**Background**

Small filling rooms put thick oil into vape cartridges by syringe, which is slow and uneven. An equipment supplier wants a benchtop cartridge filler with five needles to sell to them under its own name. The buyers have a bench, a wall socket and one operator, but no compressed air and no technician.

**Goals**

- Fill five cartridges at once with 0.2 to 2.5 ml each, within 2 % at 1 ml.
- Deliver 1 ml/s per needle of warm oil at 0.4 Pa s.
- Fill a tray of 50 with 1 ml each in 60 s.
- Carry one litre of oil. Warm it from 20 to 80 °C in 30 minutes and keep it warm up to the needle tips.
- Let the operator load trays clear of the needles, catch drips, and take the oil tank off for cleaning with hand tools.

**Constraints**

- Trays measure up to 190 x 150 mm and sit on four 6 mm pins at 166 x 80 mm centres. They hold ten rows of five at 29 mm pitch, with alternate rows offset by 14.5 mm.
- Loaded trays stand 70 to 100 mm high and weigh up to 3 kg. The needles enter a cartridge by 30 mm.
- Supply: 110 V, 60 Hz, 800 W at most.
- Size in use: 550 mm wide, 850 mm deep and 800 mm high at most. Mass: 60 kg at most, for two people to lift.
- One emergency stop cuts all drives and heaters, and nothing may fall when it does.
- Spilt oil must not reach live parts. Surfaces are wiped with alcohol.
- Volume: 150 a year. It is a mid-priced product: cost matters, but not ahead of an even dose.
- The maker is a general machinery firm with machining, sheet metal, welding and assembly. It can buy castings, mouldings, extrusions, coatings, electronics and standard drive parts.

# The design

**What thick oil asks of the pump**

I start at the needle, because it sets the pressure. A 1.5 mm needle with a 1.1 mm bore has about 59.5 mm of narrow passage. At 1 ml/s and 0.4 Pa s it takes 8 x 0.4e-6 x 59.5 x 1000 / (π x 0.55⁴) = 0.66 MPa. With the passages above it I count on 7 bar.

Air pressure and a timer would be the cheapest doser, but there is no air supply, and the dose would change with every degree of oil temperature. Five separately driven pumps would give five adjustable doses, but 57 mm motors do not fit side by side at the pitch I need. I choose five 10 mm pistons on one yoke. A 35 mm stroke displaces 78.5 x 35 = 2.75 ml, so 2.5 ml leaves some travel over.

Five pistons at 7 bar need 0.7 x 78.5 x 5 = 275 N, plus an estimated 80 N for their rings. A 57 mm stepper on a 12 x 4 ball screw gives 780 N at working speed. Two angular contact bearings in one bore take the thrust. One full motor step is 4/200 = 0.02 mm, or 1.6 µl.

The barrels sit in a heated block and the yoke in a cooler housing, so fixed pistons would bind. A slotted plate holds each piston head on the yoke with 0.1 mm of end play and 0.3 mm of side play. That end play is worth 7.9 µl, 4 % of the smallest dose, so the control must take it up before the valves change over.

**Five valves wider than five needles**

Each barrel must connect to the tank, then to its needle. Check valves would need no drive, but thick oil closes them slowly and sticky residue holds them open. I use an 8 mm spool per barrel, moved 10 mm by a small linear stepper. Its 17 mm waist opens one port before it closes the other, so a spool that stalls halfway cannot shut off its barrel.

The actuators are 37 mm across, so the valves stand at 40 mm pitch while the trays want 29. Milled channels in a manifold draw the pitch in, each inside its own O-ring. The five tank ports fall at 25° into a sump, which keeps them covered as the level drops.

**Lift the tray, not the head**

The needles must go in and out of every row. A lifting head is the obvious layout. But the head with its yoke and a full tank comes to an estimated 14 kg, or 137 N, and the lift motor gives only about 115 N at 40 mm/s. The fixture plate, its rods and a 3 kg tray weigh about 4 kg, or 39 N. So the lift goes inside the table.

A non-captive stepper turns a nut on a Tr12 x 2 screw. The lead angle is atan(2 / (π x 11)) = 3.3°, so friction above about 0.06 holds the tray with the power off. A lead of 3 mm would need 0.09, and greased bronze gives hardly more, about 0.1. The finer lead lifts at 40 mm/s instead of 60, but at the same motor speed raises the force from 100 N to 100 x 5.25 x 0.191 / (5.5 x 0.158) = 115 N. Four 8 mm rods in ball bushes guide the plate.

With the lift down, the plate lies 111.5 mm below the needle tips; 80 mm of lift leaves 31.5 mm. A 100 mm tray passes under with 11.5 mm to spare, and a 70 mm tray can be entered by 38.5 mm. The needles stand 39 mm out of their bar.

The table runs 300 mm front to back. At the front end the plate's rear edge is 88 mm ahead of the manifold, so trays load clear of the needles. The tank overhangs the plate's last 32 mm, but more than 240 mm above it. The head runs 200 mm sideways. That covers the staggered rows, and its left end places the needles over a drip tray behind the table box.

**One belt module, twice**

Both horizontal axes use the same U-shaped aluminium profile, 100 x 45 mm, with two 15 mm miniature rails, four ball carriages and a 15 mm belt. Screws would also do, but at 400 mm/s a belt with 60 mm per turn needs only 400 rpm. The 1.1 N m motor gives 1.1 / 0.00955 = 115 N near standstill and 58 N at speed. For the 14 kg head that is 58/14 = 4.1 m/s² before friction, so it reaches full speed in about 0.1 s. Rubber bumpers meet steel sleeves at both ends.

The beam spans 400 mm between posts. With a second moment of about 200,000 mm⁴, the head bends it by 137 x 400³ / (48 x 70,000 x 200,000) = 0.013 mm. The tank hangs in front of the beam and the dosing motor behind, so they partly balance.

At 150 machines a year the two modules use (0.442 + 0.482) x 150 = 139 m of one profile. I saw it and mill the rail seats in one set-up.

**Heat where the oil is, and nowhere else**

The tank has a 300 W plate under its floor. The barrel block has two 75 W cartridges and warms the valve block through their joint; the needle bar has 40 W. Each zone has its own probe, and each mains zone its own 150 °C cut-out. The head stands on laminate spacers. Its housing keeps 2 mm off the barrel block, on 3 mm insulating washers. One dowel seat and one guide rod seat are slotted by 0.6 mm so that the hot blocks can grow.

**Making it**

Tank, valve block, plates and carriages are milled from 6061: they need flat sealing faces and true bores anyway, and 150 a year would not repay casting patterns. Barrels, pistons and spools are turned from 316, with FKM rings where they slide. The spools are then ground and their bores honed. The base is laser-cut steel, bent, welded and coated. The drip tray is milled acetal.

I buy motors, rails, ball screw, bushes, needles, heaters, PLC, drivers and the 24 V supply.

**Cables, spills, assembly and service**

The table's cables run in a chain on the deck. The head's harness goes through a hose behind the beam and down a duct on the right post. Their power and signal wires end at a plug strip inside the rear panel, their earths at a brass bar. A gutter under the Y profile leads spilt oil past the electrics to two holes in the floor. It reaches 8 mm beyond the profile's front end, where there is a gap in the deck. A silicone collar, 4 mm high and glued to the deck, keeps oil out of the cable slot.

The base is wired first, then the shell goes over it. The table module hangs in the deck, and posts, beam and the bench-tested head follow. The rear panel then closes the base. For cleaning, the tank comes off with its plug and four screws, two from the front and two from behind, above the housing.

**Check against the brief**

- Dose range: met, 2.75 ml at full stroke; 0.2 ml is 127 motor steps.
- 1 ml/s: met on paper, 355 N against 780 N.
- 2 % at 1 ml: to be tested. The spool has 0.015 mm radial clearance and a 4.4 mm land toward the tank port. With the spool central, leakage is up to π x 8 x 0.015³ x 0.7 / (12 x 0.4e-6 x 4.4) = 2.8 mm³/s, about 0.3 % of the flow; off centre it can be 2.5 times that. Calibration removes the average, not the spread between valves, up to 0.4 %. Twice the clearance would leak eight times as much, with a spread of 3.4 %.
- 50 cartridges in 60 s: to be tested. Per row I count 1 s dosing, 1.8 s lifting, 0.2 s stepping and 1.8 s for its share of refilling: 48 s.
- One litre: met. The tank holds 1.12 l to the brim and 1.01 l with 5 mm of air. Walls 5 mm lower would hold 0.11 l less, only 0.90 l in use.
- Warm-up: to be tested. The oil alone needs 120 kJ, or 400 s at 300 W. Warm to the tips: missed at rest, as the exposed 39 mm of needle has no heater. The 37 µl of oil in it take 37 x 2 = 74 mJ/K, its 32 mm³ of steel 32 x 4 = 128, so 37 x 202 / 74 = 101 µl must pass to warm both. Will the buyer accept that the control first pushes 0.1 ml per needle into the drip tray?
- Trays, 3 kg and 30 mm entry: met, with the margins above, on a 194 x 154 mm plate with its pins at 166 x 80 mm.
- Loading and tank removal: met. Drips: met with the head parked over the drip tray; missed between rows, when they fall on the load, and during loading, when they fall on the deck. The control draws the pistons back after each dose, by more than their 0.1 mm of end play, and adds that travel to the next, less the end play when a refill between them has taken it up; how far is to be tested.
- Power: not shown, as it passes by only 30 W and at exactly 110 V. Heaters at 450 W, plus an estimated 288 W at 24 V through a 90 % supply, make 770 W. At 115 V the heaters take 42 W more, which makes 812 W. The control must keep one mains zone off while all drives run, and the input is to be measured.
- Size: met without the guard, about 470 x 760 x 708 mm against 550 x 850 x 800, with the head at its ends and its leads fitted. With the guard it has to be worked out.
- Mass: to be weighed with the guard described below. Without guard and oil it is an estimated 50 to 54 kg.
- Emergency stop: met for drives and heaters, it drops the contactor that feeds them. Holding the tray on the lift screw is to be tested under vibration: it needs friction of 0.06, and greased bronze gives about 0.1.
- Spills: missed. The gutter catches what comes through the Y profile's floor and the gap at its front end, but the motor's opening at the rear and the gap at that end lie outside it. The motor blocks the gutter's way there. The rear end must be dammed, sealed to the deck and drained forward into the gutter, with seals on the motor's shaft and flange. How the drain gets past the motor has to be worked out. Oil that runs over the valve block can also enter the housing, by five lead slots and a 1 mm gap, and reach the mains cut-out. Both need seals. Alcohol on seals and finishes: to be tested.
- Price: not costed.

Three more weak spots stay open. There is no relief valve: with one needle blocked solid, the drive's peak of 1,270 N on one piston would be 162 bar, against oil ways meant for 20, and oil would push past a channel seal. Each barrel needs one to the tank, opening between 7 and 20 bar; where the five fit beside the spools has to be worked out. A stall shows only when the dosing axis returns to its switch after a tray, and with relief valves a blocked needle shows only by its empty cartridges. I have to ask the buyer whether the operator can check every tray; if not, the dosing motor needs an encoder and each barrel a pressure sensor. And the gantry is open. It needs a guard whose door switch cuts the drives, within the size limit and the 6 kg still free. How it opens for trays and tank has to be worked out.

The model below doesn't have the relief valves, the guard, the housing's seals, or the dam, drain and seals at the Y profile's rear end, and I won't release it without them.

design.py (build123d, millimetres) builds the pieces and their assembly, and ends with product, the parts list, where each made piece names the folder of its shop programs. Its other words: bodies: what moves as one, the first standing still; joins: how the copies of a body hold; joints: a tree, each at 0 in the pose drawn; holds_by: the pair that keeps a setting, or hand, or load; stops: copies that meet at the end of a range; couples: gears, screws, belts and cables; cables: drawn only; order: each copy with the way it comes from, and how far; show: about six seconds of the product at work; slings: cloth or cord fast to two bodies; yearly: how many are made in a year; spec: the ratings, loads, sizes and flows of such a product; drives: what moves each axis; tools: tool points with their payload; unit: two parts of one bought reducer or screw. Part 1 of 6:

FILE: design.py
"""Five-needle benchtop cartridge filler: Y table with a lift inside its box, X head with tank, valves and pistons."""

import math
from functools import cache
from itertools import product as combinations

from build123d import *


# ---- Screws: pitch, clearance hole and counterbore; heads as diameter, height, key
PITCH = {3: 0.5, 4: 0.7, 5: 0.8, 6: 1.0}
CLEARANCE = {3: 3.4, 4: 4.5, 5: 5.5, 6: 6.6}
COUNTERBORE = {3: 6.5, 4: 8, 5: 9.5, 6: 11}
HEADS = {
    "cap": {3: (5.5, 3, 2.5), 4: (7, 4, 3), 5: (8.5, 5, 4), 6: (10, 6, 5)},  # ISO 4762
    "button": {3: (5.7, 1.65, 2), 4: (7.6, 2.2, 2.5), 5: (9.5, 2.75, 3)},  # ISO 7380
    "sunk": {3: (6.72, 1.86, 2), 4: (8.96, 2.48, 2.5)},  # ISO 10642
}
CLINCH = {4: (7.9, 2, 5.4), 6: (11, 4, 8.75)}  # body diameter, height, hole in the sheet
LEAD_IN = 0.5
DOWEL_D, DOWEL_L = 5, 20  # ISO 2338
DRILL_POINT, JIG_POINT = (math.tan(math.radians(90 - angle / 2)) for angle in (140, 118))  # cone height per radius of carbide and HSS drills

# ---- Base
BASE_HALF = 200
BASE_FRONT, BASE_REAR = -99, 520
FOOT_H, FOOT_D, FOOT_SEAT = 35, 45, 11
FOOT_X, FOOT_Y = 160, (-10, 470)
SHEET = 1.5
SHELL_TOP = 196
SHELL_R = 48
CREASE_Z = 73
SLOPE = 35  # the front panel, from upright
SLOPE_TOP_Y = BASE_FRONT + (SHELL_TOP - CREASE_Z) * math.tan(math.radians(SLOPE))
SLOPE_L = (SHELL_TOP - CREASE_Z) / math.cos(math.radians(SLOPE))
WALL_X = BASE_HALF - SHEET
RETURN_W = 24  # the shell's rear flanges
RETURN_Y = BASE_REAR - SHEET
CONTROLS_DOWN = 74  # the row of controls, down the panel from its top edge
POWER_X, RESET_X, STOP_X, START_X = -157, -105, 105, 157
BUTTON_HOLE, BUTTON_THREAD = 22.3, 22  # IEC 60947-5-1
BUTTON_BEZEL, BUTTON_FACE, BUTTON_TRAVEL = (29.5, 11), 22, 4
STOP_COLLAR, STOP_HEAD, STOP_RISE = (30, 13), (36, 12), 30
POWER_BEZEL, POWER_FACE, POWER_RING = (25, 2.2), 15, (7, 9, 0.4)  # ring in the button's face: inside, outside, depth
CONTACTS_SIZE, CONTACTS_DEEP = (30, 40), 50
SCREEN_SIZE, SCREEN_PROUD, SCREEN_DEEP = (138, 86), 5, 28
SCREEN_CUT, SCREEN_FRAME, SCREEN_GLASS = (132, 80), (106, 66), (95, 54)
FAN_Y, FAN_Z, FAN_OPENING = 88, 141, 66
GUARD_WIRE, GUARD_RINGS, GUARD_RISE = 1.6, (8, 14.5, 21, 27.5, 34), 3
SKIRT_Z, SKIRT_FRONT_X, SKIRT_SIDE_Y = 49, (-130, 0, 130), (30, 165, 480)
FLOOR_T, FLOOR_LIP = 4, 25
FLOOR_Z = FOOT_H + FLOOR_T
FLOOR_FRONT_LIP, FLOOR_SIDE_LIPS = 145, ((-45, 315), (466, 505))
FRAME_T, FRAME_W, FRAME_FRONT = 4, 16, (-11.6, 20)
DECK_T, DECK_FRONT, DECK_BEVEL = 12, -12, 11
DECK_Z = SHELL_TOP + DECK_T
DECK_SIDE_X, DECK_SIDE_Y, DECK_POST_Y = 193, (53, 177, 480), (336, 410)
DECK_FRONT_Y, DECK_FRONT_X, DECK_REAR_Y, DECK_REAR_X = 13, (-180, -120, 120, 180), 511, 120
WINDOW_Y, WINDOW_HALF, WINDOW_R = (16, 506), 50.3, 4.5  # the Y bed hangs in it
DECK_POCKET = ((80, 175), (90, 495), 7, 12)  # in its underside: x, y, depth, corner radius
INLET_X, INLET_Z = -120, 120
VENT_X, VENT_Z, VENT_SIZE, VENT_PITCH, VENTS = 90, 130, (60, 4), 10, 13
REAR_SCREW_X, REAR_SCREW_Z = 187, (60, 170)
HARNESS_Z, HARNESS_HOLE, HARNESS_BUSH = 110, 22, (26, 19, 5)  # cable ways into the left post and the duct; their bushes: rim, bore, length

# ---- Electrics on the floor
SUPPLY_AT = (-110, 235)
DRIVER_X, DRIVER_Y, DRIVER_SIZE, DRIVER_HOLES = (15, 58, 101, 144), 330, (34, 118, 76), 110
RELAY_X, RELAY_Y = (-125, -78), 470
DIN_AT, DIN_L, DIN_W, DIN_H, DIN_HOLES = (73, 140), 230, 35, 7.5, 190  # EN 60715 top hat
REAR_DIN_AT, REAR_DIN_L, REAR_DIN_HOLES = (115, 445), 125, 100  # all on it is in reach when the rear panel is off
PLC_X, PLC_SIZE, PLC_TERMINALS = 40, (150, 90, 62), 24
CONTACTOR_X, CONTACTOR_SIZE = 136, (36, 80, 62)
TERMINALS_X, TERMINALS_SIZE = (162, 178), (13, 50, 40)
NEEDLE_RELAY_X, NEEDLE_RELAY_SIZE = 60, (12.4, 58, 50)
FUSE_X, FUSE_SIZE = dict(zip(("control", "valves", "needles", "tank", "block"), (70, 76.5, 83, 89.5, 96))), (6.2, 58, 50)
PLUG_STRIP_X, PLUG_STRIP_SIZE, PLUG_STRIP_WAYS = 138, (76, 50, 40), 16
EARTH_AT, REAR_EARTH_AT, FRAME_EARTH_AT, DECK_EARTH_AT = (-160, 410), (-165, 120), (-190, 260), (-150, 50)
EARTH_BAR_AT, EARTH_BAR_SIZE, EARTH_BAR_HOLES, EARTH_WAYS, EARTH_PITCH = (-110, 385), (100, 9, 8), 90, 10, 7.5
WASHER = (4.3, 9, 0.8)  # ISO 7089 M4
GUTTER_Y, GUTTER_Z, GUTTER_T, GUTTER_R, GUTTER_FALL = (12, 432), (147, 168), 1, 1.5, 4  # under the Y bed; its floor falls so many degrees to the middle
GUTTER_SCREW_Z, FLOOR_DRAIN = 162, 24

# ---- Bridge
POST_Y, POST_HALF, POST_T, POST_WEB = 373, 50, 29, 8
POST_CHANNEL, POST_R = 34, 2
POST_GROOVE = (30, 3, 1)  # place, width, depth
POST_SCREW_Y, POST_SCREW_Z = 40, (60, 160)
POST_DOWELS, POST_DOWEL_IN = ((-42, 78), (42, 142)), 10  # y from the post's middle, and z; depth in the support
STRIP_T, STRIP_LEG, STRIP_PLAY = 2, (9, 3.5), 0.05
STRIP_SCREW_X, STRIP_SCREW_Z = 5, (240, 380)  # from the post's rear face
STRIP_Z, STRIP_LEFT_TOP = DECK_Z + 2, 430
SUPPORT_T = 20
DUCT_SIZE, DUCT_WALL, DUCT_TOP, DUCT_SCREW_Z = (30, 40), 2, 446, (200, 400)
DUCT_X, DUCT_Y = BASE_HALF + DUCT_SIZE[0] / 2, POST_Y + POST_HALF + DUCT_SIZE[1] / 2
DUCT_EARTH_Z, HOSE_GLAND_L = 45, 16
BEAM_Z, BEAM_L = 496, 2 * (BASE_HALF + POST_T - POST_WEB)
COVER_Z = 50  # above the beam's underside; the carriage's wings pass under it
X_COVER_L, X_COVER_H, COVER_WALL, X_COVER_RIB, X_COVER_SCREW_Y = 464, 11.5, 2.5, 6.5, 40.5
COVER_GROOVES = (-25, 0, 25)

# ---- Belt module, the same for X and Y: x along the travel, z from the profile's underside
BED_HALF, BED_H, BED_WALL, BED_FLOOR, BED_CHAMFER = 50, 45, 6, 10, 3
BED_GROOVES = (19, 23, 27)
SEAT_Z, RAIL_Y, SHOULDER = 14, 27.5, 2
SEAT_STOCK, SEAT_RELIEF = 0.5, (1.5, 1)  # left on the profile for milling; the groove at the wall: width, depth
RAIL_W, RAIL_H, RAIL_WAIST, RAIL_PITCH, RAIL_SINK = 15, 10, 12.6, 40, 4.5  # miniature rail 15
RUNNER_L, RUNNER_STEEL_L, RUNNER_W, RUNNER_H, RUNNER_GAP, RUNNER_HOLES = 42, 26.7, 32, 16, 4, (20, 25)
RUNNER_X = 39
CARRIAGE_Z = SEAT_Z + RUNNER_H
CARRIAGE_HALF = RUNNER_X + RUNNER_L / 2
CARRIAGE_W, WING_Z, TUNNEL = 43.5, 45.7, (18, 38)  # half width, wings' underside, belt clamp's room
MOTOR_S, MOTOR_L, MOTOR_HOLES, MOTOR_PILOT, MOTOR_FLANGE = 56.4, 51, 47.14, 38.1, 5  # NEMA 23
MOTOR_SHAFT, MOTOR_SHAFT_L, MOTOR_FLAT = 8, 21, 3.5
BELT_PITCH, BELT_W, BELT_BACK, BELT_LAND, PULLEY_TEETH = 3, 15, 0.8, 0.38, 20  # HTD 3M
BELT_TOOTH = ((0.4, 1.12), (0.95, 0))  # half a tooth: along the belt, depth
PULLEY_R = PULLEY_TEETH * BELT_PITCH / (2 * math.pi)
PULLEY_FLANGE, PULLEY_FACE, PULLEY_HUB, PULLEY_Z = (22, 1.2), 16.3, (17, 7.5), 3
BELT_Z = PULLEY_Z + PULLEY_HUB[1] + PULLEY_FLANGE[1] + PULLEY_FACE / 2
IDLER_SLEEVE = (8, 20)
SLIDE_X, SLIDE_W, SLIDE_T, SLIDE_SCREWS, SLIDE_ADJUST = (-10, 30), 26, 6, (18, 6), 4  # the idler's slide
CLAMP_L, CLAMP_T, CLAMP_Z, CLAMP_SCREW_Z, CLAMP_SCREW_X, CLAMP_HANGER_X = 32, 6.5, 12, 31, 5, 11.5
CLAMP_Y = PULLEY_R + BELT_BACK
CLAMP_PLATE_L, CLAMP_PLATE_T, CLAMP_BITE, CLAMP_GROOVES, CLAMP_GROOVE = 27, 6.5, 0.15, 9, (1.5, 1.2)  # grooves: width, depth
CLAMP_STEP_Z, CLAMP_FACE_Y = BELT_Z + BELT_W / 2 + 1, PULLEY_R - BELT_LAND + CLAMP_BITE
BUMPER_D, BUMPER_H, BUMPER_THREAD, BUMPER_STUD, BUMPER_Y, BUMPER_Z, LEDGE_Y = 15, 8, 4, 10, 32, 38, 39.5
STOP_SLEEVE = (5.3, 10, 25)
SENSOR_SIZE, SENSOR_GAP, SENSOR_HOLE_X, SENSOR_SEAT = (25, 8, 8), 1.5, 15, 4
SWITCH_SIZE, SWITCH_HOLES, SWITCH_Y, SWITCH_CLEAR = (27, 12, 12), (-16, -23), -31, 5  # home switch; it lies so far beyond the rail's end
FLAG_L, FLAG_W, FLAG_T, FLAG_GAP, FLAG_TOP, FLAG_SCREWS = 24, 16, 1.5, 2, 42, (4, 37.5)  # the vane that works it; screws: half their pitch, z
FLAG_Z = SEAT_Z + SWITCH_SIZE[2] + FLAG_GAP
OVERTRAVEL = 1
X_TRAVEL, HEAD_X = 200, -99
X_MOTOR, X_BELT_C, X_RAIL_L, X_JACK_L = -192, 360, 336, 30
X_LEAD_X, X_LEAD_HOLE = -212, 5.5  # for the switch's lead and the earth wire
X_WING_TOP, X_UPRIGHT = 49.3, (51, 63, 62)  # from, to, top
Y_TRAVEL, Y_MIDDLE, TABLE_Y = 300, 250, 235
BED_Y, BED_L, BED_Z = 261, 482, DECK_Z - BED_H
Y_MOTOR, Y_BELT_C, Y_RAIL_L, Y_JACK_L = -208, 411, 430, 16
Y_WING_L, Y_WING_TOP, Y_UPRIGHT = 92, 53, (61, 71, 74)
SADDLE_Y, SADDLE_HALF, SADDLE_T, SADDLE_FLOOR, SADDLE_SCREW_X = (120, 400), 72, 20, 12, 61
Y_COVER_Y, Y_COVER_HALF, Y_COVER_Z, Y_COVER_H = (8, 508), 60, DECK_Z + 9, 13
Y_PORT_X, Y_PORT_DOWN, Y_PORT_BOSS = 56, 3.8, 7.6
CAP_T, CAP_HALF, CAP_SCREW_X = 6, 48.5, 35
CHAIN_X, CHAIN_Y, CHAIN_W, CHAIN_H, CHAIN_WALL = -88, 20, 24, 17, 1.5
CHAIN_BEND, CHAIN_END, CHAIN_R, CHAIN_PITCH, CHAIN_RUNG = 429, 325, 30, 20, 11  # along the chain from its fixed end
CHAIN_SLOT, CHAIN_SCREWS = (39, 34, 10), (5, 6.5)  # cable slot in the deck: place, length, width
SLOT_COLLAR = (1.5, 4)  # round that slot: wall, height

# ---- Table: origin in the middle of the box's underside
TABLE_Z = BED_Z + Y_UPRIGHT[2]
BOX_X, BOX_Y, BOX_H, BOX_R, BOX_PLATE = 97, 77, 88, 12, 10
CORNER, PANEL_T, PANEL_SCREW_IN, CORNER_SCREW_IN = 17, 8, 4.5, 10
WALL_H = BOX_H - 2 * BOX_PLATE
ROD_X, ROD_Y, ROD_D, ROD_END, ROD_SEAT = 68, 55, 8, -20, 3
LIFT = 80  # all that rods of this length allow
PLATE_Z, PLATE_T = 96, 10
SCALLOP_FRONT, SCALLOP_SIDE = (71, 14), (28, 15)  # half length, depth
PIN_X, PIN_Y, PIN_D, PIN_PROUD, PIN_LAND = 83, 40, 6, 6, 2
PIN_SHANK, PIN_THREAD = (5, 7.5), 7
BUSH_D, BUSH_L, BUSH_FLANGE, BUSH_PCD = 15, 24, (32, 5), 24  # flanged ball bush 8
RING_D, RING_T, RING_MOUTH, RING_GROOVE = 14, 0.9, 5.84, (7, 0.95)  # DIN 6799, it reaches past a bush's seal to its sleeve; groove: diameter, width
RING_Z = BOX_H - BUSH_L - LIFT - RING_T
LIFT_SCREW_D, LIFT_LEAD, LIFT_SCREW_END, LIFT_STUD = 12, 2, -3, 5
LIFT_MOTOR_Z, LIFT_NUT = BOX_H - 5, (20, -9, 11)  # rotor nut: diameter, from and to about the motor's face
LIFT_BUMPER_X, LIFT_FLAG_Y = 45, 42
TABLE_SCREW_Y, PANEL_SCREW_X = 35, 75
BRACKET_X, BRACKET_LEGS, BRACKET_T = (-103, -30), (60, 25), 4
BRACKET_Z = DECK_Z + 2 * CHAIN_R + BRACKET_T - TABLE_Z
TABLE_CABLE = (-58, 22)  # grommet in the rear panel: x and z
SHELF_X, SHELF_W, SHELF_T, SHELF_RIM, SHELF_RECESS = (-174, -26), 66, 6, 3, 2
TRAY_H, TRAY_WALL = 19, 2

# ---- Head: origin at the foot of the valve block's front face
HEAD_Y, HEAD_Z = 285, 561
HEAD_HALF = 102
SPACER_T = HEAD_Z - BEAM_Z - X_UPRIGHT[2]
HEAD_SCREW_X, HEAD_DOWEL_X, HEAD_DOWEL_IN = 45, 25, 8
HEAT_SLOT = 0.6  # one of two seats is so much longer, for the hot block to grow
VALVE_X = tuple(40 * k for k in range(-2, 3))
NEEDLE_X = tuple(29 * k for k in range(-2, 3))
BLOCK_D, BLOCK_H, VALVE_Y = 40, 91, 20
AXIS_Z, PORT_STEP, PORT_D = 33, 10, 4.2  # barrels' axis; inlet lies a step above it, outlet a step below
INLET_PORT_Z, OUTLET_PORT_Z = AXIS_Z + PORT_STEP, AXIS_Z - PORT_STEP
CORD, SEAL_SEAT, SEAL_GROOVE_W = 1.5, 1.15, 2  # O-rings
PORT_SEAL, BARREL_SEAL, SPOOL_SEAL, PISTON_SEAL, HUB_SEAL = 5, 12, 5.3, 7.5, 4  # their bores
SPOOL_BORE, SPOOL_D, SPOOL_Z, SPOOL_WAIST, SPOOL_SEALS = 8, 7.97, (6, 66), (4.5, 17), (7, 57)
CAN_D, CAN_BASE, CAN_H, CAN_CAP = 37, 3, 23, (16, 8)
CAN_NOSE, CAN_FLAT, CAN_ROD, CAN_STUD = (14, 8), 6.5, 5, 6
TANK_HALF, TANK_FRONT, TANK_Z, TANK_WALL, TANK_FLOOR, TANK_R = 90, -140, (29, 92), 3.5, 40.5, 8.5
TANK_STEP, TANK_CORNER = ((-63, -26), 37), 1.5  # the underside rises toward the manifold: from and to, z
FLANGE_T, FLANGE_Z, FLANGE_R, FLANGE_SCREW, FLANGE_JACK = 6, 33, 5.1, (98, 37), (97, 56)
TANK_TOP_SCREW = (88, 76)
TANK_REAR = -10  # inside
SUMP_SIZE, SUMP_Y, SUMP_Z, SUCTION_FALL, SUCTION_L = (171, 13), -17, 35.5, 25, 13  # the ports fall into it at that angle
GASKET_SEAT = (2, 1.2)
LID_T = 5.5
LID_SPIGOT, LID_RIM, LID_BOSS = 2, 4, 16
LID_Y = (TANK_FRONT + TANK_WALL + TANK_REAR) / 2
KNOB_D, KNOB_H, KNOB_NECK, KNOB_FOOT, KNOB_STUD = 23, 22, 8, 15, 7
DRAIN_Y, DRAIN_Z, DRAIN_STEM, BALL_D = -108, 40, (6, 13), 16
TANK_BOSS = (54, (-116, -68), 49)  # inside, over the drain and the cord's gland: x, y, top
DRAIN_D, DRAIN_PITCH, DRAIN_THREAD, DRAIN_LIFT = 10, 1, (1, 9), 4  # lengths from the tank's side, the cock shut
DRAIN_NECK, DRAIN_SEAL_AT, DRAIN_SEAT, DRAIN_WAY, DRAIN_LAND = (5.5, 17), 19, 28, 5.2, 7.9
DRAIN_WASHER, DRAIN_STUD, KNOB_PIN = (3, 7.5, 1.5, 1.2), (5, 8), (2, 10, 4.5)  # washer: bore, rim, free and fitted thickness; pin: diameter, length, place
SPOUT_X, SPOUT_SIZE, SPOUT_OUT = 65.5, (5, 6, 10), 3
HEATER_D, HEATER_L, HEATER_SLACK, HEATER_AT, HEATER_EAR = 6.5, 30, 2, (20, 65), 9  # upright in the barrel block
BLOCK_SENSE_Y = 80  # its probe and earth tag
HEATER_ROOM, HEATER_ROOM_TOP, HEATER_ROOM_R = ((-77, 48, 80), (-129, -92, -72)), 37, 4.5  # an L under the tank's floor: its three x and three y
HEATER_LEDGE, HEATER_COVER_T, HEATER_COVER_X = 7, 2, (-60, -14, 32, 75)
FLAT_T, TANK_HEATER, TANK_CUTOUT, TANK_PROBE = 3.5, ((-74, 46), (-126.5, -86.5)), ((-5, 15), (-85.5, -77.5)), ((-42, -27), (-85, -79))
HEATER_PAD_T, TANK_EARTH_X = 3.5, 61
GLAND_AT, GLAND_THREAD, GLAND_ROOM, GLAND_ELBOW = (-82, 39.5), (12, 1.5, 8), (11, 20, 46), (14, 11, 22)  # y and z; room: length, width, top; elbow: diameter, reach, outlet
TANK_CORD, TANK_SOCKET_AT, TANK_SOCKET, TANK_PLUG, TANK_KEY = 7, (88, 57.5), (12, 1, 4), (15, 16, 26), 1.5  # M12 K-coded, IEC 61076-2-111; plug: diameter, reach, outlet
SPARE_WELL = (-76, 35)  # plugged sensor well on the tank's left side
MANIFOLD_T, MANIFOLD_COVER_T = 14, 6
MANIFOLD_Z, MANIFOLD_KNEE, BAR_HALF = (-42, 31), -15, 75
CHANNEL_W, CHANNEL_DEEP, CHANNEL_R, CHANNEL_Z, CHANNEL_END = 3, 3.5, 10, (12, -16), -34
CHANNEL_CORD, CHANNEL_GROOVE, CHANNEL_SEAL_OUT = CORD, (SEAL_GROOVE_W, SEAL_SEAT), 3.3  # the O-ring round each channel; groove: width, depth; its way from the channel's middle
COVER_SCREWS_HIGH, COVER_SCREWS_LOW = ((16, 21), (59, 21), (88.5, 13)), ((16, -28), (42, -28), (71.5, -28))
BAR_Y, HUB_PLATE_T, BAR_T, BAR_SCREW_X = (-20, 4), 7, 18.5, (14.5, 43.5, 69)
BAR_Z = MANIFOLD_Z[0] - HUB_PLATE_T - BAR_T
BAR_HEATER, BAR_PROBE_X, BAR_WELL_Z, BAR_HOLD_Y = (7, 6, 15), 22, BAR_Z + 11, -1  # in its rear face; heater: x, diameter, length
LEAD_CLIP, HOSE_CLIP = (6, 8, 8, 3), (18, 13, 15, 4)  # bore, width, from screw to bore, screw
NEEDLE_Y, NEEDLE_D, NEEDLE_BORE, NEEDLE_OUT, HUB_D, HUB_HOLE = -8, 1.5, 1.1, 39, 7, 7.1
HOUSING_Y, HOUSING_H, HOUSING_T, REAR_T, TOP_T = (BLOCK_D + 1, 248), 66, 8, 12, 4
HOUSING_IN = HEAD_HALF - HOUSING_T
HEAT_GAP, HEAT_WASHER = 2, (4.3, 12, 3)  # the housing stands off the hot barrel block on laminate washers
SIDE_RECESS = ((44, 77), (11, 61), 1.5)
TOP_SCREW_Y = (105, 230)
BARREL_L, BARREL_D, BARREL_BORE, BARREL_COLLAR, BARREL_BLOCK_H = 50, 16, 10, (19, 3), 50
BARREL_END, BARREL_BLOCK_HALF, BARREL_BLOCK_Z = BLOCK_D + BARREL_L, HOUSING_IN - HEAT_GAP, HOUSING_T + HEAT_GAP
STROKE, PISTON_D, PISTON_NECK, PISTON_HEAD, PISTON_SEALS = 35, 9.94, 6, 4, (3, 8)
PISTON_FLOAT = 0.1  # end play of a head under the comb, so that each piston follows its own barrel
COMB_T, YOKE_HALF, YOKE_Z, YOKE_BAR, YOKE_L, YOKE_BODY = 4, 90, (10, 50), 14, 75, 74
YOKE_Y = BARREL_END + COMB_T
GUIDE_X, GUIDE_D, GUIDE_Y, GUIDE_BUSH = 60, 10, (78, 254), (19, 55)
BALL_SCREW_D, BALL_SCREW_LEAD, BALL_SCREW_TIP = 12, 4, 138.5
NUT_D, NUT_L, NUT_FLANGE, NUT_PCD = 24, 40, (40, 30, 10), 32
BEARING, BEARING_RACE = (10, 26, 8), 19  # 7000
HOUSING_END = HOUSING_Y[1] + REAR_T
JOURNAL_L, DRIVE_END, LOCK_NUT = 26, (8, 12), (16, 8)
MOUNT_S, MOUNT_L, MOUNT_SHOULDER, COUPLING = 57, 52, 2.5, (20, 25)
MOUNT_SPIGOT, MOUNT_GAP = (32, 7.5), 0.2  # it stands off the housing, so that its screws nip the outer rings
COUPLING_Z, COUPLING_SCREWS = 19, (24, 38)  # from the mount's front face
STAND_X, STAND_HALF, STAND_Y, STAND_T, STAND_H, STAND_R, STAND_COVER_T = -45, 38, 87, 16, 77, 8, 2
STAND_SCREW_X, STAND_SCREW_Z, STAND_WAY = 29.5, (22, 71.5), (20, 10)  # wire way: half width, depth
PLUG_Z, PLUG_SIZE, SOCKET_D, PLUG_GLAND, HOSE_D = 53, (56, 30, 30), 8, (22, 18), 18
PLUG_DROP, HOOD_R, HOOD_SHOULDER, LATCH_PIVOT = 9, 4, 7, (6, 2.5)  # the hood's outlet lies so far under the socket's middle; pivot: diameter, length
BOARD_PLUGS = (-55, -30, -9, 12, 33, 54)  # along the front edge: supply and signals, then the valves
BOARD_AT, BOARD_SIZE, BOARD_HOLES, BOARD_T, STANDOFF_L = (0, 160), (150, 70), (140, 60), 1.6, 10
TOP_EARTH_AT = (-70, 115)  # under the housing's top, behind the plug stand
GROMMET_AT, GROMMET = (122, 57.5), (12, 16, 8)  # right side plate: y and z; hole, rim, bore
CUTOUT_AT, CUTOUT_HOLES = (0, 66), 24  # thermal cut-out on the barrel block
MOTOR_SOCKET, DOSE_LEAD_AT = (-18, 0, 6 - MOTOR_L), (-84, 58)  # in a stepper's back; hole in the housing's rear

# ---- Reamed and bored seats
PIN_HOLE, ROD_SEAT_D, GUIDE_SEAT_D, NUT_SEAT_D, PILOT_SEAT_D = PIN_SHANK[0] + 0.02, ROD_D + 0.05, GUIDE_D + 0.02, NUT_D + 0.05, MOTOR_PILOT + 0.1
BUSH_SEAT_D = GUIDE_BUSH[0] + 0.03
DOWEL_TIGHT, DOWEL_SLIP, CAN_SEAT_D, SPIGOT_SEAT_D, SPOUT_HOLE = DOWEL_D - 0.02, DOWEL_D + 0.05, CAN_NOSE[0] + 0.05, MOUNT_SPIGOT[0] + 0.05, SPOUT_SIZE[1] - 0.03

# ---- Bought: fan
FAN_S = 70  # side of the square frame
FAN_T = 25  # depth of the frame
FAN_P = 61.5  # pitch of the four screw holes
FAN_HOLE = 4.3  # screw hole
FAN_FL = 4  # thickness of each of the two flanges
FAN_BORE = 67  # air duct's inner diameter
FAN_HUB = 35  # rotor hub's diameter
FAN_BLADES = 7  # blades
FAN_ARMS = 3  # struts that hold the motor
FAN_ARM = 3  # depth of the struts
FAN_WIRE = 1.2  # lead's outer diameter

# ---- Bought: power supply enclosed
POWER_SUPPLY_ENCLOSED_L = 215  # length
POWER_SUPPLY_ENCLOSED_W = 115  # width
POWER_SUPPLY_ENCLOSED_H = 30  # height
POWER_SUPPLY_ENCLOSED_HOLES = [[-75.0, -25.0], [-75.0, 25.0], [75.0, -25.0], [75.0, 25.0]]  # threaded holes in the base, x and y
POWER_SUPPLY_ENCLOSED_THREAD = 4  # their thread
POWER_SUPPLY_ENCLOSED_SCREW_IN = 4  # how deep a screw may enter the base
POWER_SUPPLY_ENCLOSED_ENDS = 9  # screw terminals
POWER_SUPPLY_ENCLOSED_PITCH = 9.5  # terminals, centre to centre
POWER_SUPPLY_ENCLOSED_STEP = 17  # length of the terminals' end
POWER_SUPPLY_ENCLOSED_VENTS = [14, 12]  # ventilation holes along and across
POWER_SUPPLY_ENCLOSED_VENT_X = 26.5  # middle of the ventilation holes
POWER_SUPPLY_ENCLOSED_FAN = [60]  # fan diameter; none if it cools by itself

# ---- Bought: solid state relay
SOLID_STATE_RELAY_L = 60  # length
SOLID_STATE_RELAY_W = 45  # width
SOLID_STATE_RELAY_H = 23  # height
SOLID_STATE_RELAY_BASE = 3  # metal base's thickness
SOLID_STATE_RELAY_PITCH = 47.6  # between the two mounting holes
SOLID_STATE_RELAY_HOLE = 4.5  # mounting hole, and slot at the other end
SOLID_STATE_RELAY_TY = 12.7  # terminals, from the middle line
SOLID_STATE_RELAY_M1 = 4  # mains terminal screws, M
SOLID_STATE_RELAY_M2 = 3  # control terminal screws, M

# ---- Bought: IEC inlet switch
IEC_INLET_SWITCH_W = 50  # overall width
IEC_INLET_SWITCH_H = 51.5  # overall height
IEC_INLET_SWITCH_CORE = 31  # width of the flange without its screw lugs
IEC_INLET_SWITCH_T = 3  # flange thickness
IEC_INLET_SWITCH_CUT_W = 27.5  # cut-out width
IEC_INLET_SWITCH_CUT_H = 47.5  # cut-out height
IEC_INLET_SWITCH_CUT_R = 2  # largest corner radius of the cut-out
IEC_INLET_SWITCH_SCREWS = [-20, 20]  # screws from the middle, along x; none if it snaps in
IEC_INLET_SWITCH_SCREW = 3.4  # screw hole, countersunk for M3
IEC_INLET_SWITCH_CLIPS = []  # sides with a snap, -1 and 1; none if it is screwed
IEC_INLET_SWITCH_PANEL = 5  # panel thickness (snap-in: exact, screwed: the most)
IEC_INLET_SWITCH_INLET_Y = -13.5  # middle of the inlet from the middle of the cut-out
IEC_INLET_SWITCH_FUSE_Y = [0.3]  # middle of the fuse drawer; none without a fuse
IEC_INLET_SWITCH_SWITCH_Y = 14  # middle of the switch
IEC_INLET_SWITCH_TILT = 9  # the rocker's tilt to either side
IEC_INLET_SWITCH_BEHIND = 24  # depth of the body behind the panel's outside
IEC_INLET_SWITCH_TAB = 4.8  # tab width, 0.8 thick
IEC_INLET_SWITCH_TAB_L = 8  # tab length

# ---- Places of the sub-assemblies
WORLD = Location()
PANEL = Plane(origin=(0, SLOPE_TOP_Y, SHELL_TOP), x_dir=(1, 0, 0), z_dir=(0, -math.cos(math.radians(SLOPE)), math.sin(math.radians(SLOPE)))).location * Pos(0, -CONTROLS_DOWN, 0)
FAN = Pos(-WALL_X, FAN_Y, FAN_Z) * Rot(0, 90, 0)
INLET = Pos(INLET_X, BASE_REAR, INLET_Z) * Rot(0, 0, 180) * Rot(90, 0, 0)
SUPPLY = Pos(*SUPPLY_AT, FLOOR_Z) * Rot(0, 0, 90)
RELAYS = [Pos(x, RELAY_Y, FLOOR_Z) * Rot(0, 0, -90) for x in RELAY_X]
DIN, REAR_DIN = Pos(*DIN_AT, FLOOR_Z), Pos(*REAR_DIN_AT, FLOOR_Z)
EARTH_BAR = Pos(*EARTH_BAR_AT, FLOOR_Z)
POSTS = {-1: Pos(-BASE_HALF, POST_Y, FOOT_H) * Rot(0, 0, 180), 1: Pos(BASE_HALF, POST_Y, FOOT_H)}
SUPPORTS = {-1: Pos(-WALL_X, POST_Y, FLOOR_Z) * Rot(0, 0, 180), 1: Pos(WALL_X, POST_Y, FLOOR_Z)}
STRIPS = {s: POSTS[s] * Pos(0, 0, STRIP_Z - FOOT_H) for s in (-1, 1)}
DUCT = Pos(DUCT_X, DUCT_Y, FOOT_H)
CAPS = [Pos(0, Y_COVER_Y[0], DECK_Z), Pos(0, Y_COVER_Y[1], DECK_Z) * Rot(0, 0, 180)]
Y_COVER = Pos(0, Y_COVER_Y[0], Y_COVER_Z)
SADDLES = [Pos(0, y, BED_Z) for y in SADDLE_Y]
CHAIN = Pos(CHAIN_X, CHAIN_Y, DECK_Z)
TABLE = Pos(0, TABLE_Y, TABLE_Z)
CORNERS = [TABLE * Pos(x * BOX_X, y * BOX_Y, BOX_PLATE) * Rot(0, 0, a) for x, y, a in ((-1, -1, 0), (1, -1, 90), (1, 1, 180), (-1, 1, 270))]
BOX_FRONT, BOX_REAR = TABLE * Pos(0, -BOX_Y, BOX_PLATE), TABLE * Pos(0, BOX_Y, BOX_PLATE) * Rot(0, 0, 180)
BOX_SIDES = [TABLE * Pos(s * BOX_X, 0, BOX_PLATE) * Rot(0, 0, s * 90) for s in (-1, 1)]
LIFT_FLAG = TABLE * Pos(0, LIFT_FLAG_Y, PLATE_Z - STOP_SLEEVE[2])  # hangs from the fixture plate through the box's top
LIFT_SENSOR = TABLE * Pos(-STOP_SLEEVE[1] / 2 - SENSOR_GAP, LIFT_FLAG_Y, BOX_H - BOX_PLATE) * Rot(180, 0, 0)  # switches 3 before the lower stop
HEAD = Pos(HEAD_X, HEAD_Y, HEAD_Z)
SPACERS = [Pos(HEAD_X, POST_Y + s * (X_UPRIGHT[0] + X_UPRIGHT[1]) / 2, HEAD_Z - SPACER_T) for s in (-1, 1)]
STAND = HEAD * Pos(STAND_X, STAND_Y, HOUSING_H + TOP_T)
BOARD = HEAD * Pos(*BOARD_AT, HOUSING_H - STANDOFF_L - BOARD_T)
LEAD_CLIPS = [HEAD * Plane((48, 0, -14), (0, 0, -1), (0, 1, 0)).location, HEAD * Plane((HEAD_HALF, 18, 12), (0, -1, 0), (1, 0, 0)).location]
HOSE_HOLD = HEAD * Plane((HEAD_HALF, 232, 40), (0, 0, -1), (1, 0, 0)).location
UP, DOWN, LEFT, RIGHT, FORWARD, BACK = (0, 0, 1), (0, 0, -1), (-1, 0, 0), (1, 0, 0), (0, -1, 0), (0, 1, 0)
LOW = (Align.CENTER, Align.CENTER, Align.MIN)


# ---- Features that many pieces have
def both(*values):
    return tuple(sign * v for v in values for sign in (-1, 1))


def grid(*along):
    """All points from a value, or several, along each axis."""
    return list(combinations(*[v if isinstance(v, tuple) else (v,) for v in along]))


def block(x, y, z, mode=Mode.ADD):
    """A box from its extents along x, y and z."""
    with Locations((min(x), min(y), min(z))):
        Box(abs(x[1] - x[0]), abs(y[1] - y[0]), abs(z[1] - z[0]), align=Align.MIN, mode=mode)


def rectangle(x, y, r=0, mode=Mode.ADD):
    """A rectangle from its extents, with corner radius r."""
    with Locations((sum(x) / 2, sum(y) / 2)):
        size = abs(x[1] - x[0]), abs(y[1] - y[0])
        RectangleRounded(*size, r, mode=mode) if r else Rectangle(*size, mode=mode)


def facing(point, way):
    """A place at the point whose z axis looks along the way."""
    return Plane(origin=point, z_dir=way).location


def turned(outline):
    """The solid that an outline of (radius, z) sweeps about z."""
    return Solid.revolve(Face(Wire.make_polygon([(r, 0, z) for r, z in outline])), 360, Axis.Z)


def sink(places, outline):
    """Holes of that outline of (radius, depth), along each place's z."""
    tool = turned([(0, outline[0][1]), *outline, *([(0, outline[-1][1])] if outline[-1][0] else [])])
    add([place * tool for place in places], mode=Mode.SUBTRACT)


def bore(points, way, d, depth, lead=0.0, point=0.0):
    """Plain holes, with a lead-in chamfer; blind ones end flat or in the drill's point."""
    mouth = [(d / 2 + lead, 0), (d / 2, lead)] if lead else [(d / 2, 0)]
    sink([facing(p, way) for p in points], [*mouth, (d / 2, depth), *([(0, depth + d / 2 * point)] if point else [])])


def dowel_holes(points, way, depth):
    """Reamed blind holes, in which dowels slip."""
    bore(points, way, DOWEL_SLIP, depth, 0.3, DRILL_POINT)


def thread_outline(d, engaged, through=0, pitch=None):
    if through:
        return [(d / 2, 0), (d / 2, through)]
    pitch = pitch or PITCH[d]
    core, run_out = (d - pitch) / 2, math.ceil(15 * pitch) / 10
    drilled = engaged + 2 * run_out + 0.1
    return [(d / 2, 0), (d / 2, engaged + run_out), (core, engaged + run_out), (core, drilled), (0, drilled + core * DRILL_POINT)]


def tap(points, way, d, engaged=0, through=0, pitch=None):
    """Tapped holes: blind for a thread that enters so far, or through that thickness."""
    sink([facing(p, way) for p in points], thread_outline(d, engaged, through, pitch))


class Screws:
    """A set of like screws. seats: the points under their heads, in the frame; way: where the shanks point;
    grip: the thickness that they clamp; recess: the depth of their counterbores."""

    sets = []

    def __init__(self, head, d, length, frame, seats, way, grip, recess=0):
        self.size, self.d, self.length, self.grip, self.recess, self.frame = (head, d, length), d, length, grip, recess, frame
        self.places = [frame * facing(seat, way) for seat in seats]
        first = sum(len(s.places) for s in Screws.sets if s.size == self.size) + 1
        self.piece = f"{dict(cap='Cap', button='Button', sunk='Countersunk')[head]} screw M{d}x{length}"
        self.names = [f"{self.piece}-{first + k}" for k in range(len(seats))]
        self.out = [round(-v, 6) for v in Plane(self.places[0]).z_dir]
        Screws.sets.append(self)

    def seen_from(self, own, depth=0):
        return [(self.frame if own is None else own).inverse() * place * Pos(0, 0, depth) for place in self.places]

    def clear(self, own=None):
        """Their holes in a piece that they clamp, which lies at own."""
        head, r = self.size[0], CLEARANCE[self.d] / 2
        if head == "sunk":
            top = HEADS[head][self.d][0] / 2
            mouth = [(top, 0), (r, top - r)]
        elif self.recess:
            wide = COUNTERBORE[self.d] / 2
            mouth = [(wide, -self.recess), (wide, 0), (r, 0)]
        else:
            mouth = [(r, 0)]
        sink(self.seen_from(own), [*mouth, (r, self.grip)])

    def tap(self, own=None, through=0):
        """Their holes in the piece that holds them, which lies at own."""
        sink(self.seen_from(own, self.grip), thread_outline(self.d, self.length - self.grip, through))

    def threads(self, own, depth):
        """Their tapped holes in a bought piece that lies at own, as its data sheet lists them."""
        return [thread(False, self.d, PITCH[self.d], a.position, b.position) for a, b in zip(self.seen_from(own, self.grip), self.seen_from(own, self.grip + depth))]


def thread(male, d, pitch, start, end):
    return {"male": male, "d": d, "pitch": pitch, "from": [round(v, 3) for v in start], "to": [round(v, 3) for v in end]}


def motor_screws(frame, length):
    """Four screws through a stepper's flange; the frame lies on its face."""
    return Screws("cap", 4, length, frame, grid(both(MOTOR_HOLES / 2), both(MOTOR_HOLES / 2), -MOTOR_FLANGE), UP, MOTOR_FLANGE)


def sensor_screw(frame):
    return Screws("cap", 3, 8, frame, [(-SENSOR_HOLE_X, 0, SENSOR_SEAT)], DOWN, SENSOR_SEAT, recess=SENSOR_SIZE[2] - SENSOR_SEAT)


class Module:
    """A belt module: where its parts lie, and its screws. middle: the middle of the travel; at: where the carriage stands."""

    def __init__(self, frame, length, motor_x, belt_c, rail_l, jack_l, middle, travel, at):
        self.frame, self.length, self.belt_c, self.rail_l = frame, length, belt_c, rail_l
        self.motor_x, self.idler_x, self.at = motor_x, motor_x + belt_c, at
        self.motor, self.idler, self.carriage = frame * Pos(motor_x, 0, 0), frame * Pos(self.idler_x, 0, BED_FLOOR), frame * Pos(at, 0, 0)
        reach = travel / 2 + OVERTRAVEL + CARRIAGE_HALF
        self.bumpers = [self.carriage * facing((s * CARRIAGE_HALF, BUMPER_Y, BUMPER_Z), (s, 0, 0)) for s in (-1, 1)]
        stops = grid(tuple(middle + x for x in both(reach + BUMPER_H + STOP_SLEEVE[1] / 2)), BUMPER_Y)
        self.stops = [frame * Pos(x, y, SEAT_Z) for x, y in stops]
        self.stop_screws = Screws("cap", 5, 35, frame, [(x, y, SEAT_Z + STOP_SLEEVE[2]) for x, y in stops], DOWN, STOP_SLEEVE[2])
        self.switch = frame * Pos(middle - rail_l / 2 - SWITCH_CLEAR, SWITCH_Y, SEAT_Z)  # its face stands above the rail; the flag covers half of it 6 or more before the stop
        self.rails = [frame * Pos(middle, y, SEAT_Z) for y in both(RAIL_Y)]
        self.runners = [self.carriage * Pos(p) for p in grid(both(RUNNER_X), both(RAIL_Y), SEAT_Z)]
        self.rail_screws = Screws("cap", 3, 12, frame, grid(tuple(middle + x for x in rail_holes(rail_l)), both(RAIL_Y), SEAT_Z + RAIL_H - RAIL_SINK), DOWN, RAIL_H - RAIL_SINK)
        self.motor_screws = motor_screws(self.motor, 12)
        self.switch_screws = Screws("cap", 3, 12, self.switch, grid(SWITCH_HOLES, 0, SWITCH_SIZE[2] / 2), DOWN, SWITCH_SIZE[2] / 2, recess=SWITCH_SIZE[2] / 2)
        self.flag_screws = Screws("button", 3, 6, self.carriage, grid(-CARRIAGE_HALF - FLAG_T, tuple(SWITCH_Y + y for y in both(FLAG_SCREWS[0])), FLAG_SCREWS[1]), RIGHT, FLAG_T)
        self.jack_screw = Screws("cap", 3, jack_l, frame, [(length / 2, 0, BED_FLOOR - SLIDE_T / 2)], LEFT, length / 2 - self.idler_x - SLIDE_X[1])  # draws the idler's slide back
        self.slide_screws = Screws("cap", 4, 10, self.idler, grid(SLIDE_SCREWS[0], both(SLIDE_SCREWS[1]), 0), DOWN, SLIDE_T)
        self.idler_screw = Screws("button", 5, 25, self.idler, [(0, 0, IDLER_SLEEVE[1])], DOWN, IDLER_SLEEVE[1])
        seat = CARRIAGE_Z + 16.5
        seats = [(x + dx, y + dy, seat) for x, y in grid(both(RUNNER_X), both(RAIL_Y)) for dx, dy in grid(both(RUNNER_HOLES[0] / 2), both(RUNNER_HOLES[1] / 2))]
        self.runner_screws = Screws("cap", 3, 20, self.carriage, seats, DOWN, seat - CARRIAGE_Z, recess=7)
        self.hanger_screws = Screws("cap", 3, 16, self.carriage, grid(both(CLAMP_HANGER_X), CLAMP_Y + CLAMP_T / 2, seat), DOWN, seat - TUNNEL[1], recess=7)
        self.clamp_screws = Screws("sunk", 3, 12, self.carriage, grid(both(CLAMP_SCREW_X), CLAMP_Y + CLAMP_T, CLAMP_SCREW_Z), FORWARD, CLAMP_T)


def rail_holes(length):
    count = int((length - 12) // RAIL_PITCH) + 1
    return [(k - (count - 1) / 2) * RAIL_PITCH for k in range(count)]


X = Module(Pos(0, POST_Y, BEAM_Z), BEAM_L, X_MOTOR, X_BELT_C, X_RAIL_L, X_JACK_L, 0, X_TRAVEL, HEAD_X)
Y = Module(Pos(0, BED_Y, BED_Z) * Rot(0, 0, -90), BED_L, Y_MOTOR, Y_BELT_C, Y_RAIL_L, Y_JACK_L, BED_Y - Y_MIDDLE, Y_TRAVEL, BED_Y - TABLE_Y)

# ---- Screws of the base
FOOT_SCREWS = Screws("cap", 6, 20, WORLD, grid(both(FOOT_X), FOOT_Y, FOOT_H - FOOT_SEAT), UP, FOOT_SEAT + FLOOR_T)
SUPPORT_SCREWS = Screws("cap", 5, 12, WORLD, grid(both(WALL_X - SUPPORT_T + 5), (POST_Y - 25, POST_Y + 25), FOOT_H), UP, FLOOR_T)
SUPPLY_SCREWS = Screws("button", 4, 8, SUPPLY, [(x, y, -FLOOR_T - WASHER[2]) for x, y in POWER_SUPPLY_ENCLOSED_HOLES], UP, FLOOR_T + WASHER[2])  # the washers keep them short of the supply's limit
DRIVER_SCREWS = Screws("cap", 4, 8, WORLD, grid(DRIVER_X, tuple(DRIVER_Y + y for y in both(DRIVER_HOLES / 2)), FLOOR_Z + 3), DOWN, 3)
RELAY_SCREWS = Screws("cap", 4, 8, WORLD, grid(RELAY_X, tuple(RELAY_Y + y for y in both(SOLID_STATE_RELAY_PITCH / 2)), FLOOR_Z + SOLID_STATE_RELAY_BASE), DOWN, SOLID_STATE_RELAY_BASE)
DIN_SCREWS = Screws("button", 4, 6, DIN, grid(both(DIN_HOLES / 2), 0, 1), DOWN, 1)
REAR_DIN_SCREWS = Screws("button", 4, 6, REAR_DIN, grid(both(REAR_DIN_HOLES / 2), 0, 1), DOWN, 1)
EARTH_BAR_SCREWS = Screws("button", 4, 12, EARTH_BAR, grid(both(EARTH_BAR_HOLES / 2), 0, EARTH_BAR_SIZE[2]), DOWN, EARTH_BAR_SIZE[2])
SKIRT_SCREWS = [
    Screws("button", 4, 6, WORLD, grid(SKIRT_FRONT_X, BASE_FRONT, SKIRT_Z), BACK, SHEET),
    *(Screws("button", 4, 6, WORLD, grid(s * BASE_HALF, SKIRT_SIDE_Y, SKIRT_Z), (-s, 0, 0), SHEET) for s in (-1, 1)),
]
REAR_SCREWS = Screws("button", 4, 6, WORLD, grid(both(REAR_SCREW_X), BASE_REAR, REAR_SCREW_Z), FORWARD, 2 * SHEET)
FAN_SCREWS = Screws("button", 4, 12, FAN, grid(both(FAN_P / 2), both(FAN_P / 2), -SHEET - GUARD_WIRE), UP, GUARD_WIRE + SHEET + FAN_FL)
INLET_SCREWS = Screws("sunk", 3, 10, INLET, grid(tuple(IEC_INLET_SWITCH_SCREWS), 0, IEC_INLET_SWITCH_T + 0.2), DOWN, IEC_INLET_SWITCH_T + 0.2 + SHEET)
DECK_SCREWS = Screws("sunk", 4, 16, WORLD, grid(both(DECK_SIDE_X), DECK_SIDE_Y, DECK_Z) + grid(DECK_FRONT_X, DECK_FRONT_Y, DECK_Z) + grid(both(DECK_REAR_X), DECK_REAR_Y, DECK_Z), DOWN, DECK_T)
DECK_POST_SCREWS = Screws("sunk", 4, 25, WORLD, grid(both(DECK_SIDE_X), DECK_POST_Y, DECK_Z), DOWN, DECK_T + FRAME_T)
SADDLE_SCREWS = Screws("cap", 5, 45, WORLD, grid(both(SADDLE_SCREW_X), SADDLE_Y, SHELL_TOP - 38.5), UP, 38.5, recess=7)
BED_SCREWS = Screws("cap", 5, 20, WORLD, grid(both(LEDGE_Y), SADDLE_Y, BED_Z - SADDLE_FLOOR), UP, SADDLE_FLOOR)
GUTTER_SCREWS = [Screws("button", 3, 5, WORLD, grid(s * (SADDLE_HALF + GUTTER_T), SADDLE_Y, GUTTER_SCREW_Z), (-s, 0, 0), GUTTER_T) for s in (-1, 1)]
CAP_SCREWS = Screws("sunk", 3, 20, WORLD, grid(both(CAP_SCREW_X), (Y_COVER_Y[0] - CAP_T / 2, Y_COVER_Y[1] + CAP_T / 2), SHELL_TOP), UP, DECK_T)
Y_COVER_SCREWS = [Screws("button", 3, 12, cap, grid(both(Y_PORT_X), -CAP_T, Y_COVER_Z + Y_COVER_H - Y_PORT_DOWN - DECK_Z), BACK, CAP_T) for cap in CAPS]
CHAIN_FOOT_SCREWS = Screws("button", 3, 6, CHAIN, grid(both(CHAIN_SCREWS[0]), CHAIN_SCREWS[1], CHAIN_WALL), DOWN, CHAIN_WALL)
CHAIN_TOP_SCREWS = Screws("button", 3, 5, CHAIN, grid(both(CHAIN_SCREWS[0]), CHAIN_END + CHAIN_SCREWS[1], 2 * CHAIN_R - CHAIN_WALL), UP, CHAIN_WALL)

# ---- Screws of the bridge
POST_SCREWS = {s: Screws("cap", 5, 35, POSTS[s], grid(POST_T - 5.5, both(POST_SCREW_Y), tuple(z - FOOT_H for z in POST_SCREW_Z)), LEFT, POST_T - 5.5 + SHEET, recess=5.5) for s in (-1, 1)}
BEAM_SCREWS = {s: Screws("button", 5, 16, X.frame, grid(s * (BASE_HALF + POST_T), both(LEDGE_Y - 1), SEAT_Z / 2), (-s, 0, 0), POST_WEB) for s in (-1, 1)}
BEAM_WALL_SCREWS = {s: Screws("button", 3, 16, X.frame, grid(s * (BASE_HALF + POST_T), both(BED_HALF - BED_WALL / 2 - 0.2), (BED_GROOVES[1] + 2, BED_H - 4)), (-s, 0, 0), POST_WEB) for s in (-1, 1)}
X_COVER_SCREWS = Screws("button", 3, 16, X.frame, grid(both(BASE_HALF + POST_T - POST_WEB / 2), both(X_COVER_SCREW_Y), COVER_Z + X_COVER_H), DOWN, X_COVER_H)
DUCT_SCREWS = Screws("button", 4, 10, WORLD, grid(DUCT_X, POST_Y + POST_HALF + DUCT_WALL, DUCT_SCREW_Z), FORWARD, DUCT_WALL)
HOSE_GLAND_SCREW = Screws("button", 4, 8, WORLD, [(DUCT_X, DUCT_Y + DUCT_SIZE[1] / 2, DUCT_TOP - HOSE_GLAND_L / 2)], FORWARD, DUCT_WALL)

STRIP_SCREWS = {s: Screws("sunk", 3, 20, WORLD, grid(s * (BASE_HALF + STRIP_SCREW_X), POST_Y + POST_HALF, STRIP_SCREW_Z), FORWARD, POST_HALF - POST_CHANNEL + STRIP_PLAY) for s in (-1, 1)}

# ---- Screws of the table
TABLE_SCREWS = Screws("cap", 5, 20, TABLE, grid(both((Y_UPRIGHT[0] + Y_UPRIGHT[1]) / 2), both(TABLE_SCREW_Y), BOX_PLATE), DOWN, BOX_PLATE)
TABLE_DOWELS = grid(both((Y_UPRIGHT[0] + Y_UPRIGHT[1]) / 2), 0)
CORNER_SCREWS = {way: Screws("sunk", 4, 20, TABLE, grid(both(BOX_X - CORNER_SCREW_IN), both(BOX_Y - CORNER_SCREW_IN), z), way, BOX_PLATE) for z, way in ((0, UP), (BOX_H, DOWN))}
PANEL_SCREWS = {way: Screws("sunk", 3, 16, TABLE, grid(x, both(BOX_Y - PANEL_SCREW_IN), z) + grid(both(BOX_X - PANEL_SCREW_IN), 0, z), way, BOX_PLATE)
                for x, z, way in ((both(PANEL_SCREW_X), 0, UP), (0, BOX_H, DOWN))}
RODS = grid(both(ROD_X), both(ROD_Y))
STOP_RODS = RODS[1:3]  # a diagonal pair carries the snap rings
BUSH_SCREWS = Screws("cap", 3, 6, TABLE, [(x + dx, y + dy, BOX_H - 3.1) for x, y in RODS for dx, dy in grid(both(BUSH_PCD / 8**0.5), both(BUSH_PCD / 8**0.5))], DOWN, BUSH_FLANGE[1] - 3.1)
LIFT_MOTOR = TABLE * Pos(0, 0, LIFT_MOTOR_Z)
LIFT_MOTOR_SCREWS = motor_screws(LIFT_MOTOR, 10)
LIFT_SENSOR_SCREW = sensor_screw(LIFT_SENSOR)
LIFT_FLAG_SCREW = Screws("button", 5, 30, LIFT_FLAG, [(0, 0, 0)], UP, STOP_SLEEVE[2])
ROD_SCREWS = Screws("sunk", 4, 16, TABLE, [(x, y, PLATE_Z + PLATE_T) for x, y in RODS], DOWN, PLATE_T - ROD_SEAT)
PIN_SCREWS = Screws("sunk", 3, 8, TABLE, grid(both(PIN_X), both(PIN_Y), PLATE_Z), UP, PLATE_T - PIN_SHANK[1])
BRACKET_SCREWS = Screws("button", 4, 12, TABLE, grid((-74, -40), BOX_Y + BRACKET_T, BRACKET_Z - 12), FORWARD, BRACKET_T)
SHELF_SCREWS = Screws("sunk", 4, 8, TABLE, grid((-70, -40), (BOX_Y + 15, BOX_Y + 50), BRACKET_Z + SHELF_T - SHELF_RECESS), DOWN, SHELF_T - SHELF_RECESS)

# ---- Screws of the head
HEAD_SCREWS = Screws("cap", 5, 25, X.carriage, grid(both(HEAD_SCREW_X), both((X_UPRIGHT[0] + X_UPRIGHT[1]) / 2), WING_Z), UP, HEAD_Z - BEAM_Z - WING_Z)
HEAD_DOWEL_Y = -(X_UPRIGHT[0] + X_UPRIGHT[1]) / 2
TANK_SCREWS = Screws("cap", 4, 16, HEAD, grid(both(FLANGE_SCREW[0]), -FLANGE_T, FLANGE_SCREW[1]), BACK, FLANGE_T)
TANK_TOP_SCREWS = Screws("cap", 4, 40, HEAD, grid(both(TANK_TOP_SCREW[0]), BLOCK_D - 5.5, TANK_TOP_SCREW[1]), FORWARD, BLOCK_D - 5.5, recess=5.5)
HEATER_COVER_SCREWS = Screws("sunk", 3, 6, HEAD, grid(HEATER_COVER_X[:3], HEATER_ROOM[1][0] - HEATER_LEDGE / 2, TANK_Z[0]) + grid(HEATER_COVER_X[3], HEATER_ROOM[1][1] - HEATER_LEDGE / 2, TANK_Z[0])
                             + grid(HEATER_COVER_X, HEATER_ROOM[1][2] + HEATER_LEDGE / 2, TANK_Z[0]), UP, HEATER_COVER_T)
DRAIN_STOP = Screws("button", 3, 8, HEAD, [(TANK_HALF - DRAIN_NECK[1] + DRAIN_LIFT + 1.5, DRAIN_Y, TANK_Z[0])], UP, 0)  # its tip keeps the drain plug in
SPOOL_SCREWS = Screws("button", 4, 6, HEAD, grid(VALVE_X, VALVE_Y, SPOOL_Z[0]), UP, 0)  # their heads close the lower rings' grooves
HEATERS = [HEAD * Pos(x, HEATER_AT[1], BARREL_BLOCK_H) for x in both(HEATER_AT[0])]
HEATER_SCREWS = [Screws("button", 3, 6, heater, [(0, -HEATER_EAR, 1)], DOWN, 1) for heater in HEATERS]
LEAD_CLIP_SCREWS = [Screws("button", LEAD_CLIP[3], 6, clip, [(0, 0, 2)], DOWN, 2) for clip in LEAD_CLIPS]
HOSE_CLIP_SCREW = Screws("button", HOSE_CLIP[3], 8, HOSE_HOLD, [(0, 0, 2)], DOWN, 2)
MANIFOLD_FRONT = -MANIFOLD_T - MANIFOLD_COVER_T
MANIFOLD_SCREWS = Screws("sunk", 4, 30, HEAD, [(s * x, MANIFOLD_FRONT, z) for x, z in COVER_SCREWS_HIGH for s in (-1, 1)], BACK, -MANIFOLD_FRONT)
MANIFOLD_COVER_SCREWS = Screws("sunk", 4, 16, HEAD, [(s * x, MANIFOLD_FRONT, z) for x, z in COVER_SCREWS_LOW for s in (-1, 1)], BACK, MANIFOLD_COVER_T)
BAR_SCREWS = Screws("cap", 3, 25, HEAD, grid(both(*BAR_SCREW_X), NEEDLE_Y, BAR_Z + 6), UP, BAR_T + HUB_PLATE_T - 6, recess=6)
BARREL_SCREWS = Screws("cap", 5, 50, HEAD, grid(both(GUIDE_X), BARREL_END - 8, (17, 44)), FORWARD, BARREL_L - 8, recess=8)
FLOOR_SCREWS = Screws("sunk", 4, 16, HEAD, grid(both(20, 80), (BLOCK_D + 15, BLOCK_D + 35), 0), UP, HOUSING_T + HEAT_GAP)
SIDE_SCREWS = {s: Screws("button", 4, 16, HEAD, grid(s * (HEAD_HALF - SIDE_RECESS[2]), BLOCK_D + 10, 20), (-s, 0, 0), HOUSING_T - SIDE_RECESS[2] + HEAT_GAP) for s in (-1, 1)}
REAR_PLATE_SCREWS = Screws("cap", 4, 20, HEAD, grid(both(HEAD_HALF - HOUSING_T / 2), HOUSING_END, (12, 54)) + grid(both(45, 80), HOUSING_END, HOUSING_T / 2), FORWARD, REAR_T)
TOP_SCREWS = Screws("button", 3, 10, HEAD, grid(both(HEAD_HALF - HOUSING_T / 2), TOP_SCREW_Y, HOUSING_H + TOP_T), DOWN, TOP_T)
COMB_SCREWS = Screws("sunk", 4, 12, HEAD, grid(both(20, 71), BARREL_END, (YOKE_Z[0] + 5.5,)) + grid(both(20, GUIDE_X - 10), BARREL_END, (YOKE_Z[1] - 5.5,)), BACK, COMB_T)
BALL_NUT = HEAD * Pos(0, YOKE_Y + YOKE_L, AXIS_Z) * Rot(-90, 0, 0)
NUT_SCREWS = Screws("cap", 4, 20, BALL_NUT, grid(both(NUT_PCD / 8**0.5), both(NUT_PCD / 8**0.5), NUT_FLANGE[2]), DOWN, NUT_FLANGE[2])
MOUNT = HEAD * Pos(0, HOUSING_END, AXIS_Z) * Rot(-90, 0, 0)
MOUNT_SCREWS = Screws("cap", 4, 16, MOUNT, grid(both(MOTOR_HOLES / 2), both(MOTOR_HOLES / 2), 4.5 - REAR_T), UP, REAR_T - 4.5 + MOUNT_GAP, recess=4.5)
DOSE_MOTOR = MOUNT * Pos(0, 0, MOUNT_L) * Rot(180, 0, 0)
DOSE_MOTOR_SCREWS = motor_screws(DOSE_MOTOR, 12)
DOSE_SENSOR = HEAD * Pos(0, YOKE_Y + YOKE_L + STROKE + 1, HOUSING_T) * Rot(0, 0, -90)  # switches under the ball nut's flange, 5 before the stop
DOSE_SENSOR_SCREW = sensor_screw(DOSE_SENSOR)
CUTOUT = HEAD * Pos(*CUTOUT_AT, BARREL_BLOCK_H) * Rot(0, 0, -90)
CUTOUT_SCREWS = Screws("button", 3, 5, CUTOUT, grid(both(CUTOUT_HOLES / 2), 0, 0.8), DOWN, 0.8)
